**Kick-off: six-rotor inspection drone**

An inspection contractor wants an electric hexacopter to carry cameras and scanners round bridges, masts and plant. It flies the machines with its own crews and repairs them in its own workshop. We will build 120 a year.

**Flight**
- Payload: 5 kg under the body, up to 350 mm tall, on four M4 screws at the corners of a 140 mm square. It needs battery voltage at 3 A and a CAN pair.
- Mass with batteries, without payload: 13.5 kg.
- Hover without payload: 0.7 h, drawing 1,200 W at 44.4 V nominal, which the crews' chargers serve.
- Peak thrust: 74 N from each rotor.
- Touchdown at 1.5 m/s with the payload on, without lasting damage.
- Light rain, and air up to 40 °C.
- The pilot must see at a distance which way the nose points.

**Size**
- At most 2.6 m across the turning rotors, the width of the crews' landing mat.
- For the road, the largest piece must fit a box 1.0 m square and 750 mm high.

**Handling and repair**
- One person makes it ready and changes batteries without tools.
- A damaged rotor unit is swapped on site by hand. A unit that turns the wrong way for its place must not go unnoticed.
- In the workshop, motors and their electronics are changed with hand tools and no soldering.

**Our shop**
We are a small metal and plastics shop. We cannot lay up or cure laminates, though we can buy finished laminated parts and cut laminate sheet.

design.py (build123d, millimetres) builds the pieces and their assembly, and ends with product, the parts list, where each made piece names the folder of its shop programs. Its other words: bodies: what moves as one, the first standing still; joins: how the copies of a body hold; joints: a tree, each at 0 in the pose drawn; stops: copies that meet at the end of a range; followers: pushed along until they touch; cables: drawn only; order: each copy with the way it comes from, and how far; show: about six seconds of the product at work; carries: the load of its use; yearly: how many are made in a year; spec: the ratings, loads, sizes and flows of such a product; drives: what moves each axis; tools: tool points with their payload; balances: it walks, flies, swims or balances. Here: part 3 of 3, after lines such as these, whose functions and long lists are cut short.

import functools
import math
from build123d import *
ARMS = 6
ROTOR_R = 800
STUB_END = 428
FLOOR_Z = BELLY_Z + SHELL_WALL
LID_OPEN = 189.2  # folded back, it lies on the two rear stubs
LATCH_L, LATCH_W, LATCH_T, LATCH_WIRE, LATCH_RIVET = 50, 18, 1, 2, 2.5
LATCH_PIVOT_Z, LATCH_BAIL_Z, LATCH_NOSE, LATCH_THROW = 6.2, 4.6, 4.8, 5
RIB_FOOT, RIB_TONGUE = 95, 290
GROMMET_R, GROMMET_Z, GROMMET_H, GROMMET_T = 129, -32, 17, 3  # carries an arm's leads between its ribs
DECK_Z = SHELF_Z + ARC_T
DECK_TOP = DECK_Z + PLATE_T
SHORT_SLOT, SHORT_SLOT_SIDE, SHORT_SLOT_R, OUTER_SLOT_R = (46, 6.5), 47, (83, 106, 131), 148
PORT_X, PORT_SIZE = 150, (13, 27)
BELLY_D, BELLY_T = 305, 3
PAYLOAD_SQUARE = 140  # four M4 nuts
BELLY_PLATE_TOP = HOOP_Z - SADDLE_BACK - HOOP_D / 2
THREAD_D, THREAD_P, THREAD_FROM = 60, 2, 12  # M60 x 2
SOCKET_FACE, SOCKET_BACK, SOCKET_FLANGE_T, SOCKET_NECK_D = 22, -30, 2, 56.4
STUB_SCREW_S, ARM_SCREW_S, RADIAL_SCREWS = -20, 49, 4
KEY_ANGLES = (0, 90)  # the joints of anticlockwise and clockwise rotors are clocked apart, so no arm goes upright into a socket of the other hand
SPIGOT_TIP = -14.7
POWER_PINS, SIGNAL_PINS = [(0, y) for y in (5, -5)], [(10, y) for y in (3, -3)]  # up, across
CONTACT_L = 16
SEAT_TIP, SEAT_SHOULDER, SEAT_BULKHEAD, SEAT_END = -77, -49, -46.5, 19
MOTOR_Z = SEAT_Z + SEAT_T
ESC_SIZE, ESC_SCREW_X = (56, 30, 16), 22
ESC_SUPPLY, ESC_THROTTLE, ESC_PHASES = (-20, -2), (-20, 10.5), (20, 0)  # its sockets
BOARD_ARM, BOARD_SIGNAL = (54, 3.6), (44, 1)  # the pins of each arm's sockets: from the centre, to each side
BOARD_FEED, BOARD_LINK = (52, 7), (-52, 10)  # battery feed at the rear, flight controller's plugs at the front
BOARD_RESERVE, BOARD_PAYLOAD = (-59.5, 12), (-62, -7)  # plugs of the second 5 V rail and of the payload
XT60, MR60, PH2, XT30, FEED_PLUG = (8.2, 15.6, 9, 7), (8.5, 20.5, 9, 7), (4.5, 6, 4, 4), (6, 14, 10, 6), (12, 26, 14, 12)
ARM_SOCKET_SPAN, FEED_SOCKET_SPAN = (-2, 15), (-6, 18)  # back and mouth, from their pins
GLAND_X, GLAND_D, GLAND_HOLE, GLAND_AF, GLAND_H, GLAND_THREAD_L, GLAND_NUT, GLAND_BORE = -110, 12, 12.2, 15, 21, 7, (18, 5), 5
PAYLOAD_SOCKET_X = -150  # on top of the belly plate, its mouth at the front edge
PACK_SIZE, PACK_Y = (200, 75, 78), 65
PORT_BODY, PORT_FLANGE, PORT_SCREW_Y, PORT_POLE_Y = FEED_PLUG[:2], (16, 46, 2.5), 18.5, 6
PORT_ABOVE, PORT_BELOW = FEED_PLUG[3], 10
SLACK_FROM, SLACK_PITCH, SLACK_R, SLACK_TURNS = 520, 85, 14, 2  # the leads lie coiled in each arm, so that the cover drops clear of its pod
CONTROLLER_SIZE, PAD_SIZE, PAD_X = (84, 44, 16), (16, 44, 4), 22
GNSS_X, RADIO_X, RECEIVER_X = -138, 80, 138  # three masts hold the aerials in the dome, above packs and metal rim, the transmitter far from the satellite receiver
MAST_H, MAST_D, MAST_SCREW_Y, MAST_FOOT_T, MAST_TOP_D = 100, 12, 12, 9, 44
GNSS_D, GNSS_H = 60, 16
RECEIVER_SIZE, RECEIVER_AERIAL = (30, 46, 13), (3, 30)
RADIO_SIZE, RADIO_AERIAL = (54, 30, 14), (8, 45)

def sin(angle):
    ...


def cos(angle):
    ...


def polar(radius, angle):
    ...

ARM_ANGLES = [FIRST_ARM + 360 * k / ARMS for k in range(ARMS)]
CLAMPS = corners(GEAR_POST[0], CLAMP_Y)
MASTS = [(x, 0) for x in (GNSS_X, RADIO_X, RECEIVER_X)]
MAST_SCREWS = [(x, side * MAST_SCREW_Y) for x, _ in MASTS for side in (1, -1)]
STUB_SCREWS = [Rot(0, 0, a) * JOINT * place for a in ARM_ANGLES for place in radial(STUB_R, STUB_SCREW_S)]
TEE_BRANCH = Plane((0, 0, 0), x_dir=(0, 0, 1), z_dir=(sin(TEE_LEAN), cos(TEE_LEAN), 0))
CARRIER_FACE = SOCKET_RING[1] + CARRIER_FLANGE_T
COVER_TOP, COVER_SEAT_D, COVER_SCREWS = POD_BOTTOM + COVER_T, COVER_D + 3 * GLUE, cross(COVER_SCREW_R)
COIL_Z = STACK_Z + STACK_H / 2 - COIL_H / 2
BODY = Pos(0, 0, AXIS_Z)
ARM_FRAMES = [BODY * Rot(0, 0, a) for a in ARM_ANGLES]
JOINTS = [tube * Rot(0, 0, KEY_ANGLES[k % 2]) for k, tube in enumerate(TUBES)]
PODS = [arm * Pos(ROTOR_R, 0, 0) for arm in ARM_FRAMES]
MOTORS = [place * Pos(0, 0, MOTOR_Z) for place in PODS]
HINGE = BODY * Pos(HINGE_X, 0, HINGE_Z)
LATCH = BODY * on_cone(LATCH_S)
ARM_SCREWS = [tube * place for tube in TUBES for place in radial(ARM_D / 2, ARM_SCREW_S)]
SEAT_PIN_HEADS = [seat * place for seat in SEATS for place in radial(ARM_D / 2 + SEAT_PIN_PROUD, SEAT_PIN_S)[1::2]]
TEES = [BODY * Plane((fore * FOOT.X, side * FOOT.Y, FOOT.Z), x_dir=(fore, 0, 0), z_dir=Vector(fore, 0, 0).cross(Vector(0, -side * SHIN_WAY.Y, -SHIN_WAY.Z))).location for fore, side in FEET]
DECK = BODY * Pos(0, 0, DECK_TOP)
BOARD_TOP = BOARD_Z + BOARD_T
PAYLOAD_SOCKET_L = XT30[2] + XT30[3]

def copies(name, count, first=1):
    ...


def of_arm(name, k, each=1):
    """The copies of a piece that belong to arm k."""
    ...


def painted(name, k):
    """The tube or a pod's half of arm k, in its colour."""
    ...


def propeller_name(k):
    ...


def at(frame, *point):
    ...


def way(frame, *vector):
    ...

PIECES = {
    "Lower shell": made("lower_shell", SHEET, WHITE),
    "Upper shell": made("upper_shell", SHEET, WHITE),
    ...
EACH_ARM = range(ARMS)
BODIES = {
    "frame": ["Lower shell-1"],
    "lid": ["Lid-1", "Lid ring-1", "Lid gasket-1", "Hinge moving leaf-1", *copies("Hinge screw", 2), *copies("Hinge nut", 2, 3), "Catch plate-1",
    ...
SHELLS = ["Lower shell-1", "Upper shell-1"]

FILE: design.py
JOINS = [
    [*SHELLS, "weld"],
    ["Rim bush-1", "Upper shell-1", "press"], ["Hinge plate-1", "Upper shell-1", "glue"], ["Floor plate-1", "Lower shell-1", "glue"],
    *([name, shell, "glue"] for name in (*copies("Rib", 2 * ARMS), *copies("Wall bracket", ARMS), *copies("Socket", ARMS)) for shell in SHELLS),
    *([name, "Floor plate-1", "glue"] for name in (*copies("Rib", 2 * ARMS), *copies("Gear post", 4))),
    *([rib, f"Support arc-{1 if sin(ARM_ANGLES[k]) > 0 else 2}", "glue"] for k in EACH_ARM for rib in of_arm("Rib", k, 2)),
    *([f"{name}-{n}", f"Hoop-{2 if x > 0 else 1}", "clamp"] for name in ("Saddle", "Saddle cap") for n, (x, _) in enumerate(CLAMPS, 1)),
    *([name, "Distribution board-1", "solder"] for name in (*copies("Arm socket", ARMS), "Feed socket-1", *copies("Fuse holder", ARMS))),
    ["Payload socket-1", "Belly plate-1", "glue"],
    *([f"Lead grommet-{k + 1}", rib, "glue"] for k in EACH_ARM for rib in of_arm("Rib", k, 2)),
    *([f"Deck nut-{n + 1}", f"Support arc-{n // 2 + 1}", "press"] for n in range(4)),
    *([name, "Belly plate-1", "press"] for name in copies("Payload nut", 4)),
    *([f"Skid tee-{n + 1}", f"Hoop-{n % 2 + 1}", "glue"] for n in range(4)),
    *([f"{name}-{n + 1}", f"Skid-{n // 2 + 1}", "press"] for n in range(4) for name in ("Skid ring", "Skid plug")),
    ["Lid ring-1", "Lid-1", "glue"],
    # Gasket, pads and radios are stuck on with double-sided tape
    ["Lid gasket-1", "Lid ring-1", "glue"],
    *([pad, other, "glue"] for pad in copies("Damping pad", 2) for other in ("Deck-1", "Flight controller-1")),
    ["Satellite receiver-1", "Mast-1", "glue"], ["Data radio-1", "Mast-2", "glue"], ["Control receiver-1", "Mast-3", "glue"],
    # Plugs are pushed in by hand and held by their spring contacts
    *([f"Battery plug-{n}", f"Battery socket-{n}", "press"] for n in (1, 2)), ["Feed plug-1", "Feed socket-1", "press"],
    *([f"Arm plug-{k + 1}", f"Arm socket-{k + 1}", "press"] for k in EACH_ARM),
    *([f"Arm fuse-{k + 1}", f"Fuse holder-{k + 1}", "press"] for k in EACH_ARM),
    *([f"{name} plug-{k + 1}", f"Speed controller-{k + 1}", "press"] for k in EACH_ARM for name in ("Controller", "Throttle", "Phase")),
    # The straps close by hook and loop
    *([strap, f"Battery pack-{n // 2 + 1}", "tie"] for n, strap in enumerate(copies("Battery strap", 4))),
    *([strap, "Deck-1", "tie"] for strap in copies("Battery strap", 4)),
]
for k in EACH_ARM:
    n = k + 1
    JOINS += [[f"Key-{n}", f"Socket-{n}", "press"],
              [f"Lock ring-{n}", f"Socket-{n}", "press"],  # stretched into its groove
              [f"Plug carrier-{n}", f"Plug-{n}", "glue"],
              *([name, painted("arm", k), "glue"] for name in (f"Plug-{n}", f"Motor seat-{n}", painted("upper pod", k), painted("lower pod", k))),
              [painted("upper pod", k), painted("lower pod", k), "glue"],
              *([name, f"Motor seat-{n}", "press"] for name in of_arm("Seat pin", k, 2)),
              *([name, painted("lower pod", k), "press"] for name in of_arm("Pod insert", k, 4)),  # set with heat
              *([name, f"Socket carrier-{n}", "glue"] for name in of_arm("Power socket", k, 2) + of_arm("Signal socket", k, 2)),
              *([name, f"Plug carrier-{n}", "glue"] for name in of_arm("Power pin", k, 2) + of_arm("Signal pin", k, 2))]

LEVER_OPEN, COLLAR_TURNS = 130, 5
MOTIONS = [
    *({"name": f"rotor {k + 1}", "type": "hinge", "on": "frame", "moves": f"rotor {k + 1}", "at": at(MOTORS[k], 0, 0, 0), "axis": [0, 0, 1]} for k in EACH_ARM),
    *({"name": f"collar {k + 1}", "type": "screw", "on": "frame", "moves": f"collar {k + 1}", "at": at(JOINTS[k], 0, 0, SOCKET_FACE), "axis": way(JOINTS[k], 0, 0, 1),
       "pitch": THREAD_P, "range": [0, 360 * COLLAR_TURNS], "comes_out": True, "holds_by": [f"Lock ring-{k + 1}", f"Collar-{k + 1}"]} for k in EACH_ARM),
    {"name": "latch", "type": "hinge", "on": "frame", "moves": "latch lever", "at": at(LATCH, 0, 0, LATCH_PIVOT_Z), "axis": [0, 1, 0], "range": [0, LEVER_OPEN], "holds_by": ["Latch bail-1", "Catch plate-1"]},
    {"name": "bail", "type": "hinge", "on": "latch lever", "moves": "latch bail", "at": at(LATCH, -LATCH_THROW, 0, LATCH_BAIL_Z), "axis": [0, -1, 0], "range": [0, 180], "holds_by": "hand"},
    {"name": "lid", "type": "hinge", "on": "frame", "moves": "lid", "at": at(HINGE, 0, 0, 0), "axis": [0, 1, 0], "range": [0, LID_OPEN], "after": {"latch": LEVER_OPEN},
     "holds_by": ["Catch plate-1", "Latch bail-1"]},
]


def lead(d, colour, frame, *points):
    """A cable through (x, y, z, direction) in a frame."""
    return {"d": d, "finish": f"{colour} rubber", "through": [["frame", at(frame, x, y, z), way(frame, *heading)] for x, y, z, heading in points]}


def coil(phase, key):
    """Points of a lead that lies coiled in its arm; phase is where it ends round the tube, from the top, and key the joint's clocking."""
    steps, sweep = 4 * SLACK_TURNS, 360 * SLACK_TURNS + key
    turns = [(SLACK_FROM + SLACK_PITCH * k / 4, phase - key + sweep * k / steps) for k in range(steps + 1)]
    return [(x, SLACK_R * sin(a), SLACK_R * cos(a), (SLACK_PITCH * SLACK_TURNS / math.radians(sweep), SLACK_R * cos(a), -SLACK_R * sin(a))) for x, a in turns]


def clocked(up, across, key):
    """Where a contact lies, across and up, in a joint of that clocking."""
    return across * cos(key) - up * sin(key), up * cos(key) + across * sin(key)

# Rails: 44.4 V (50.4 V full) from the two packs in series, 27 A in hover and 150 A peak. Two separate 5 V, 3 A rails from the board's fused converters, either of which
# carries the 8 W of avionics alone. Payload: battery voltage, 3 A, behind a 5 A fuse.
# Packs: 8 AWG leads to their anti-spark plugs, which are the isolator; a series link joins the sockets, and two 8 AWG feeds end in one plug at the board.
# As on all such aircraft the motors' common supply has no fuse, which would stop every rotor at once; each arm's branch has one of 30 A on the board.
# Each motor, 25 A peak from the supply and 28 A in its windings: a 60 A speed controller in its pod, fed by two 14 AWG leads from an XT60 plug at the board, over the arm joint's
# 4 mm contacts, to an XT60 plug at the controller; three phase leads end in an MR60 plug, and the hand of rotation is set in the controller.
# Each throttle: a PWM output of the flight controller, through the board and a signal pair with a PH plug at each end, over the joint's 2 mm contacts. No brakes or encoders.
# Flight controller: three cables from the board, each with a plug that fits only its own socket: first rail with the voltage and current readings (JST PH, six pins),
# second rail with the payload's CAN pair (JST XH, four pins, 3 A), throttles (JST PH, seven pins); satellite receiver, control receiver and data radio by one each.
# Payload: one four-core lead, supply and CAN, from its plug on the board through the gland to the socket on the belly plate.
# Stop: the radio's kill command and the failsafes take all six throttles to zero.
# Service: with its screws out and the flight controller unplugged, the deck lifts straight out of the hatch on the feeds' loops, and their plug is then pulled.
# A pod's cover drops 40 on its leads, which uncovers the three plugs and the motor's screws.
OUT, IN, RISE, FALL = (1, 0, 0), (-1, 0, 0), (0, 0, 1), (0, 0, -1)
ESC_TOP, POLE_Z = COVER_TOP + ESC_SIZE[2], DECK_TOP - PORT_BELOW
CABLES = []
for k, frame in enumerate(ARM_FRAMES):
    clocking, socket_x, pin_x = KEY_ANGLES[k % 2], STUB_END + CARRIER_FACE - CONTACT_L, STUB_END + SPIGOT_TIP + CONTACT_L
    for side, colour, signal_colour in ((1, "red", "white"), (-1, "black", "grey")):
        power, signal = (clocked(pins[0][0], side * pins[0][1], clocking) for pins in (POWER_PINS, SIGNAL_PINS))
        pole_y, pair_y, bulkhead = side * BOARD_ARM[1], side * 0.8, ROTOR_R + SEAT_SHOULDER
        supply_x, supply_y, throttle_x, throttle_y = ROTOR_R + ESC_SUPPLY[0], ESC_SUPPLY[1] + pole_y, ROTOR_R + ESC_THROTTLE[0], ESC_THROTTLE[1] + pair_y
        CABLES += [
            lead(3.5, colour, frame, (BOARD_ARM[0] + ARM_SOCKET_SPAN[1] + XT60[2], pole_y, BOARD_TOP + XT60[0] / 2, OUT),
                 *((x, side * 1.8, GROMMET_Z - 1, OUT) for x in (GROMMET_R, 170)), (320, *power, OUT), (socket_x, *power, OUT)),
            lead(1.4, signal_colour, frame, (BOARD_SIGNAL[0], side * BOARD_SIGNAL[1], BOARD_TOP + 8, RISE),
                 *((x, pair_y, GROMMET_Z + 2.3, OUT) for x in (BOARD_SIGNAL[0] + 12, GROMMET_R, 170)), (RIB_TONGUE, signal[0] / 2, signal[1], OUT), (socket_x, *signal, OUT)),
            lead(3.5, colour, frame, (pin_x, *power, OUT), (485, *power, OUT), *coil(side * 90, clocking), (bulkhead - 5, supply_y, -3, OUT),
                 (supply_x - 13, supply_y, 1, OUT), (supply_x, supply_y, ESC_TOP + XT60[2], FALL)),
            lead(1.4, signal_colour, frame, (pin_x, *signal, OUT), (485, *signal, OUT), *coil(side * 15, clocking), (bulkhead - 5, 7 + pair_y, -8, OUT),
                 (throttle_x - 9, throttle_y, -8, OUT), (throttle_x, throttle_y, ESC_TOP + PH2[2], FALL))]
    CABLES += [lead(3, "black", PODS[k], (ESC_PHASES[0], y, ESC_TOP + MR60[2], RISE), (*polar(r, 30 + y), 1, (-sin(30), cos(30), 0)), (*polar(r, 75), 1, (-sin(75), cos(75), 0)),
                    (*polar(32, 115 - 2 * y), MOTOR_Z + COIL_Z - 0.5, RISE)) for y, r in ((-6, 44), (0, 40), (6, 36))]
for side, colour in ((1, "red"), (-1, "black")):
    y, feed_y = side * SHORT_SLOT_SIDE, side * BOARD_FEED[1]
    CABLES += [lead(6, colour, BODY, (BOARD_FEED[0] + FEED_SOCKET_SPAN[1] + FEED_PLUG[2], feed_y, BOARD_TOP + FEED_PLUG[0] / 2, OUT), (135, feed_y, -55, OUT),
                    (155, side * 27, -55, (0, side, 0)), (135, side * 47, -51, IN), (115, side * 27, -47, (0, -side, 0)), (133, side * 7, -45, OUT),
                    (PORT_X, side * 24, -45, (0, side, 0)), (PORT_X, y - side * PORT_POLE_Y, POLE_Z, RISE)),
               *(lead(6, wire, DECK, (PACK_SIZE[0] / 2, side * PACK_Y + offset, 60, OUT), (PORT_X, y + offset, PORT_ABOVE + FEED_PLUG[2], FALL)) for wire, offset in (("red", -PORT_POLE_Y), ("black", PORT_POLE_Y))),
               lead(3.5, "grey", BODY, (BOARD_LINK[0], side * BOARD_LINK[1], BOARD_TOP + 8, RISE), (-53, side * 16, DECK_Z, RISE), (-53, side * 15, 2, RISE), (-40, side * 13, 16, OUT), (-27, side * 11, 3, FALL))]
LINK_Y = SHORT_SLOT_SIDE + PORT_POLE_Y
CABLES += [
    lead(6, "blue", BODY, (PORT_X, LINK_Y, POLE_Z, FALL), *((168, y, -46, (0, -1, 0)) for y in (20, -20)), (PORT_X, -LINK_Y, POLE_Z, RISE)),
    lead(3.5, "grey", BODY, (*BOARD_RESERVE, BOARD_TOP + 8, RISE), (-55, 21, DECK_Z, RISE), (-55, 21, 2, RISE), (-32, 17, 22, OUT), (-9, 11, 3, FALL)),
    lead(GLAND_BORE, "black", BODY, (BOARD_PAYLOAD[0] - 4, BOARD_PAYLOAD[1], BOARD_TOP + 14, (-3, 0, 1)), (GLAND_X + 16, 0, FLOOR_Z + GLAND_H + 16, IN), (GLAND_X, 0, FLOOR_Z + GLAND_H, FALL),
         (GLAND_X, 0, FLOOR_Z - GLAND_THREAD_L, FALL), (PAYLOAD_SOCKET_X + PAYLOAD_SOCKET_L, 0, BELLY_PLATE_TOP + XT30[0] / 2, IN)),
    lead(3, "black", DECK, (GNSS_X + GNSS_D / 2, 0, MAST_H + 4, OUT), (-75, 0, 55, (1, 0, -3)), (-CONTROLLER_SIZE[0] / 2, 0, 14, OUT)),
    lead(2.5, "grey", DECK, (RADIO_X - RADIO_SIZE[0] / 2, -8, MAST_H + 7, IN), (33, -10, 70, FALL), (27, -11, PAD_SIZE[2] + CONTROLLER_SIZE[2], FALL)),
    lead(2.5, "grey", DECK, (RECEIVER_X - RECEIVER_SIZE[0] / 2, 16, MAST_H + 6, IN), (112, 16, 85, FALL), (65, 14, 50, IN), (27, 11, PAD_SIZE[2] + CONTROLLER_SIZE[2], FALL)),
]


def put(names, heading=RISE, travel=30, **more):
    return {"put": [names] if isinstance(names, str) else names, "from": list(heading), "travel": travel, **more}


def group(name, first, *steps):
    return {"group": name, "steps": [{"put": [first] if isinstance(first, str) else first}, *steps]}


def through_hatch(names, frame, inward):
    return {"put": names, "path": [[inward * v for v in way(frame, *IN)], [0, 0, 160]]}


def socket_steps(k):
    n, outward = k + 1, way(JOINTS[k], 0, 0, 1)
    return [group(f"socket {n}", f"Socket-{n}", put(f"Socket carrier-{n}", outward, 50), put(of_arm("Power socket", k, 2) + of_arm("Signal socket", k, 2), outward, 55),
                  put(f"Key-{n}", way(JOINTS[k], 1, 0, 0), 10), put(f"Lock ring-{n}", outward, 20)),
            put(f"@socket {n}", outward, 45),
            *(put(f"Stub screw-{i + 1}", way(STUB_SCREWS[i], 0, 0, 1), 15) for i in range(k * RADIAL_SCREWS, n * RADIAL_SCREWS))]


def arm_steps(k):
    n, outward, inward = k + 1, way(JOINTS[k], 0, 0, 1), way(JOINTS[k], 0, 0, -1)
    motor = [f"Motor {part}-{n}" for part in ("base", "stator", "windings", "magnet ring", "bell")] + of_arm("Motor bearing", k, 2)
    return [group(f"pod {n}", painted("lower pod", k), put(of_arm("Pod insert", k, 4), FALL)),
            group(f"cover {n}", f"Pod cover-{n}", put(f"Speed controller-{n}"), put(of_arm("Controller screw", k, 2), FALL), put([f"{name} plug-{n}" for name in ("Controller", "Throttle", "Phase")])),
            group(f"arm {n}", f"Plug-{n}", put(f"Plug carrier-{n}", inward), put(of_arm("Power pin", k, 2) + of_arm("Signal pin", k, 2), inward), put(f"O-ring-{n}", inward, 45),
                  put(f"Collar-{n}", outward, 70), put(painted("arm", k), outward, 45),
                  *(put(f"Arm screw-{i + 1}", way(ARM_SCREWS[i], 0, 0, 1), 15) for i in range(k * RADIAL_SCREWS, n * RADIAL_SCREWS)),
                  put(f"Motor seat-{n}", outward, 35), *(put(f"Seat pin-{i + 1}", way(SEAT_PIN_HEADS[i], 0, 0, 1), 10) for i in (2 * k, 2 * k + 1)),
                  put(f"@pod {n}", FALL, 40), put(painted("upper pod", k), RISE, 40),
                  put(motor, RISE, 40), put(of_arm("Motor screw", k, 4), FALL, 60), put(f"@cover {n}", FALL, 40), put(of_arm("Pod screw", k, 4), FALL)),
            put(f"@arm {n}", outward, 55)]


NORMAL, INSIDE = way(LATCH, 0, 0, 1), way(LATCH, 0, 0, -1)
LIFTED = [LATCH_L * v for v in way(LATCH, 1, 0, 0.3)]  # where lever and bail stand with the latch thrown open
# Nuts have nylon inserts; every screw in a tapped hole gets medium threadlocker, and screws through the skin are set in sealant.
# Only the pod screws go in dry, with a nylon patch on the thread: the liquid would crack the ASA round their inserts.
# Every harness is finished on the bench with its plugs; nothing is soldered in the hull.
ORDER = [
    {"put": ["Lower shell-1"]}, put("Upper shell-1"),
    *(step for k in EACH_ARM for step in socket_steps(k)),
    put("Rim bush-1"), through_hatch(["Hinge plate-1"], BODY, 30), put("Hinge fixed leaf-1"), put(copies("Rim screw", 2)),
    {"put": copies("Hinge nut", 2), "path": [[0, 0, -10], [-40, 0, 0], [0, 0, 40]]},
    put(["Latch base-1", "Latch lever-1", "Latch bail-1"], NORMAL), put(copies("Latch screw", 2), NORMAL, 25, aside={"Latch lever-1": LIFTED, "Latch bail-1": LIFTED}),
    *({"put": copies(name, 2), "path": [[10 * v for v in INSIDE], [70, 0, 0], [0, 0, 70]]} for name in ("Latch washer", "Latch nut")),
    *(through_hatch(of_arm("Rib", k, 2), ARM_FRAMES[k], 112) for k in EACH_ARM),
    *(through_hatch(of_arm("Wall bracket", k), ARM_FRAMES[k] * Rot(0, 0, 180 / ARMS), 30) for k in EACH_ARM),
    group("floor", "Floor plate-1", put(copies("Gear post", 4))), put("@floor", RISE, 150), put(copies("Gear bolt", 4), RISE, 180),
    put(copies("Lead grommet", ARMS), RISE, 150), put("Cable gland-1", RISE, 150), put("Gland nut-1", FALL),
    group("board", "Distribution board-1", put([*copies("Arm socket", ARMS), "Feed socket-1", *copies("Fuse holder", ARMS)]), put(copies("Arm fuse", ARMS))),
    put(copies("Standoff", 4), RISE, 150), put(copies("Board screw", 4), FALL), put("@board", RISE, 150), put(copies("Board screw", 4, 5), RISE, 150),
    *(through_hatch(of_arm("Arm plug", k), ARM_FRAMES[k], -XT60[3]) for k in EACH_ARM), through_hatch(["Feed plug-1"], BODY, -FEED_PLUG[3]),
    *(group(f"hoop {n}", f"Hoop-{n}", *(put(f"Skid tee-{i + 1}", way(TEES[i], *(-TEE_BRANCH.z_dir)), 40) for i in (n - 1, n + 1))) for n in (1, 2)),
    group("gear", ["@hoop 1", "@hoop 2"], put(copies("Skid", 2), IN, 620), *(put(f"Pinch screw-{i + 1}", way(TEES[i], 0, -1, 0), 10) for i in range(4)),
          put(["Skid ring-1", "Skid ring-3"], IN, 330), put(["Skid ring-2", "Skid ring-4"], OUT, 330), put(["Skid plug-1", "Skid plug-3"], IN), put(["Skid plug-2", "Skid plug-4"], OUT),
          put(copies("Saddle", 4)), put(copies("Saddle cap", 4), FALL), put(copies("Saddle screw", 4), FALL)),
    group("belly", "Belly plate-1", put(copies("Payload nut", 4)), put("Payload socket-1")),
    put("@gear", FALL, 50), put("@belly", FALL), put(copies("Gear washer", 4), FALL), put(copies("Gear nut", 4), FALL),
    *(step for n in (1, 2) for step in (group(f"arc {n}", f"Support arc-{n}", put(copies("Deck nut", 2, 2 * n - 1), FALL)), put(f"@arc {n}", RISE, 120))),
    put(copies("Arc screw", 4), RISE, 120),
    group("deck", "Deck-1", put(copies("Battery socket", 2)), put(copies("Socket screw", 4)), put(copies("Socket nut", 4), FALL),
          put(copies("Mast", len(MASTS))), put(copies("Mast screw", len(MAST_SCREWS)), FALL),
          put(["Satellite receiver-1", "Data radio-1", "Control receiver-1"]), put(copies("Damping pad", 2)), put("Flight controller-1")),
    put("@deck", RISE, 120), put(copies("Deck screw", 4), RISE, 120),
    # The straps go through the deck before it is fitted, stay on it, and are only closed here
    put(copies("Battery pack", 2), RISE, 120), {"put": copies("Battery strap", 4), "in_place": "threaded"}, put(copies("Battery plug", 2), RISE, 100),
    group("lid ring", "Lid ring-1", put("Hinge moving leaf-1", FALL), put(copies("Hinge screw", 2), FALL), put(copies("Hinge nut", 2, 3))),
    group("lid", "Lid-1", put("Catch plate-1", NORMAL), put(copies("Catch screw", 2), NORMAL), put(copies("Catch washer", 2), INSIDE, 10), put(copies("Catch nut", 2), INSIDE, 10),
          put("@lid ring", FALL), put("Lid gasket-1", FALL)),
    put("@lid", RISE, 60, aside={"Latch bail-1": [-25, 0, 0]}), put("Hinge pin-1", (0, -1, 0), 40),
    *(step for k in EACH_ARM for step in arm_steps(k)),
    put([propeller_name(k) for k in EACH_ARM]), put(copies("Clamp disc", ARMS)), put(copies("Propeller screw", 4 * ARMS)),
]


def spin(turns):
    """Neighbouring rotors turn opposite ways."""
    return {f"rotor {k + 1}": 360 * turns * (-1) ** k for k in EACH_ARM}


PAYLOAD_AT, PAYLOAD_KG, PEAK_THRUST, PEAK_RPM = at(BODY, 0, 0, BELLY_PLATE_TOP - BELLY_T), 5, 74, 3400

product = {
    "name": "Industrial hexacopter",
    "yearly": 120,
    "pieces": PIECES,
    "bodies": BODIES,
    "joins": JOINS,
    "joints": MOTIONS,
    "followers": [{"joint": "bail", "between": ["Latch bail-1", "Catch plate-1", "Lid-1", "Upper shell-1"], "toward": -1}],
    "stops": [{"joint": "lid", "at": LID_OPEN, "between": ["Lid-1", "Upper shell-1"]}],
    "drives": [{"joint": f"rotor {k + 1}", "by": [f"Motor base-{k + 1}", f"Motor bell-{k + 1}"], "rated": 1.4, "peak": 2.6, "speed": PEAK_RPM * 6, "brake": False} for k in EACH_ARM],
    "tools": [{"on": "Belly plate-1", "at": PAYLOAD_AT, "payload_kg": PAYLOAD_KG}],
    "balances": True,
    "cables": CABLES,
    "order": ORDER,
    "carries": [{"on": ["Belly plate-1"], "newtons": 10 * PAYLOAD_KG}],
    "spec": {"grams": 13500,
             "mates": [["Belly plate-1", f"holes {PAYLOAD_SQUARE}"]], "volts": 44.4, "watts": 1200, "run_hours": 0.7,
             "loads": [{"on": "Motor seat-1", "newtons": PEAK_THRUST, "way": [0, 0, 1], "at": at(MOTORS[0], 0, 0, 0)}]},
    "show": [{"move": {"latch": LEVER_OPEN}, "seconds": 0.4}, {"move": {"lid": LID_OPEN}, "seconds": 0.9}, {"move": {"lid": 0}, "seconds": 0.9}, {"move": {"latch": 0}, "seconds": 0.4},
             {"move": spin(1), "seconds": 1, "steady": True}, {"move": spin(7), "seconds": 3, "steady": True}],
}
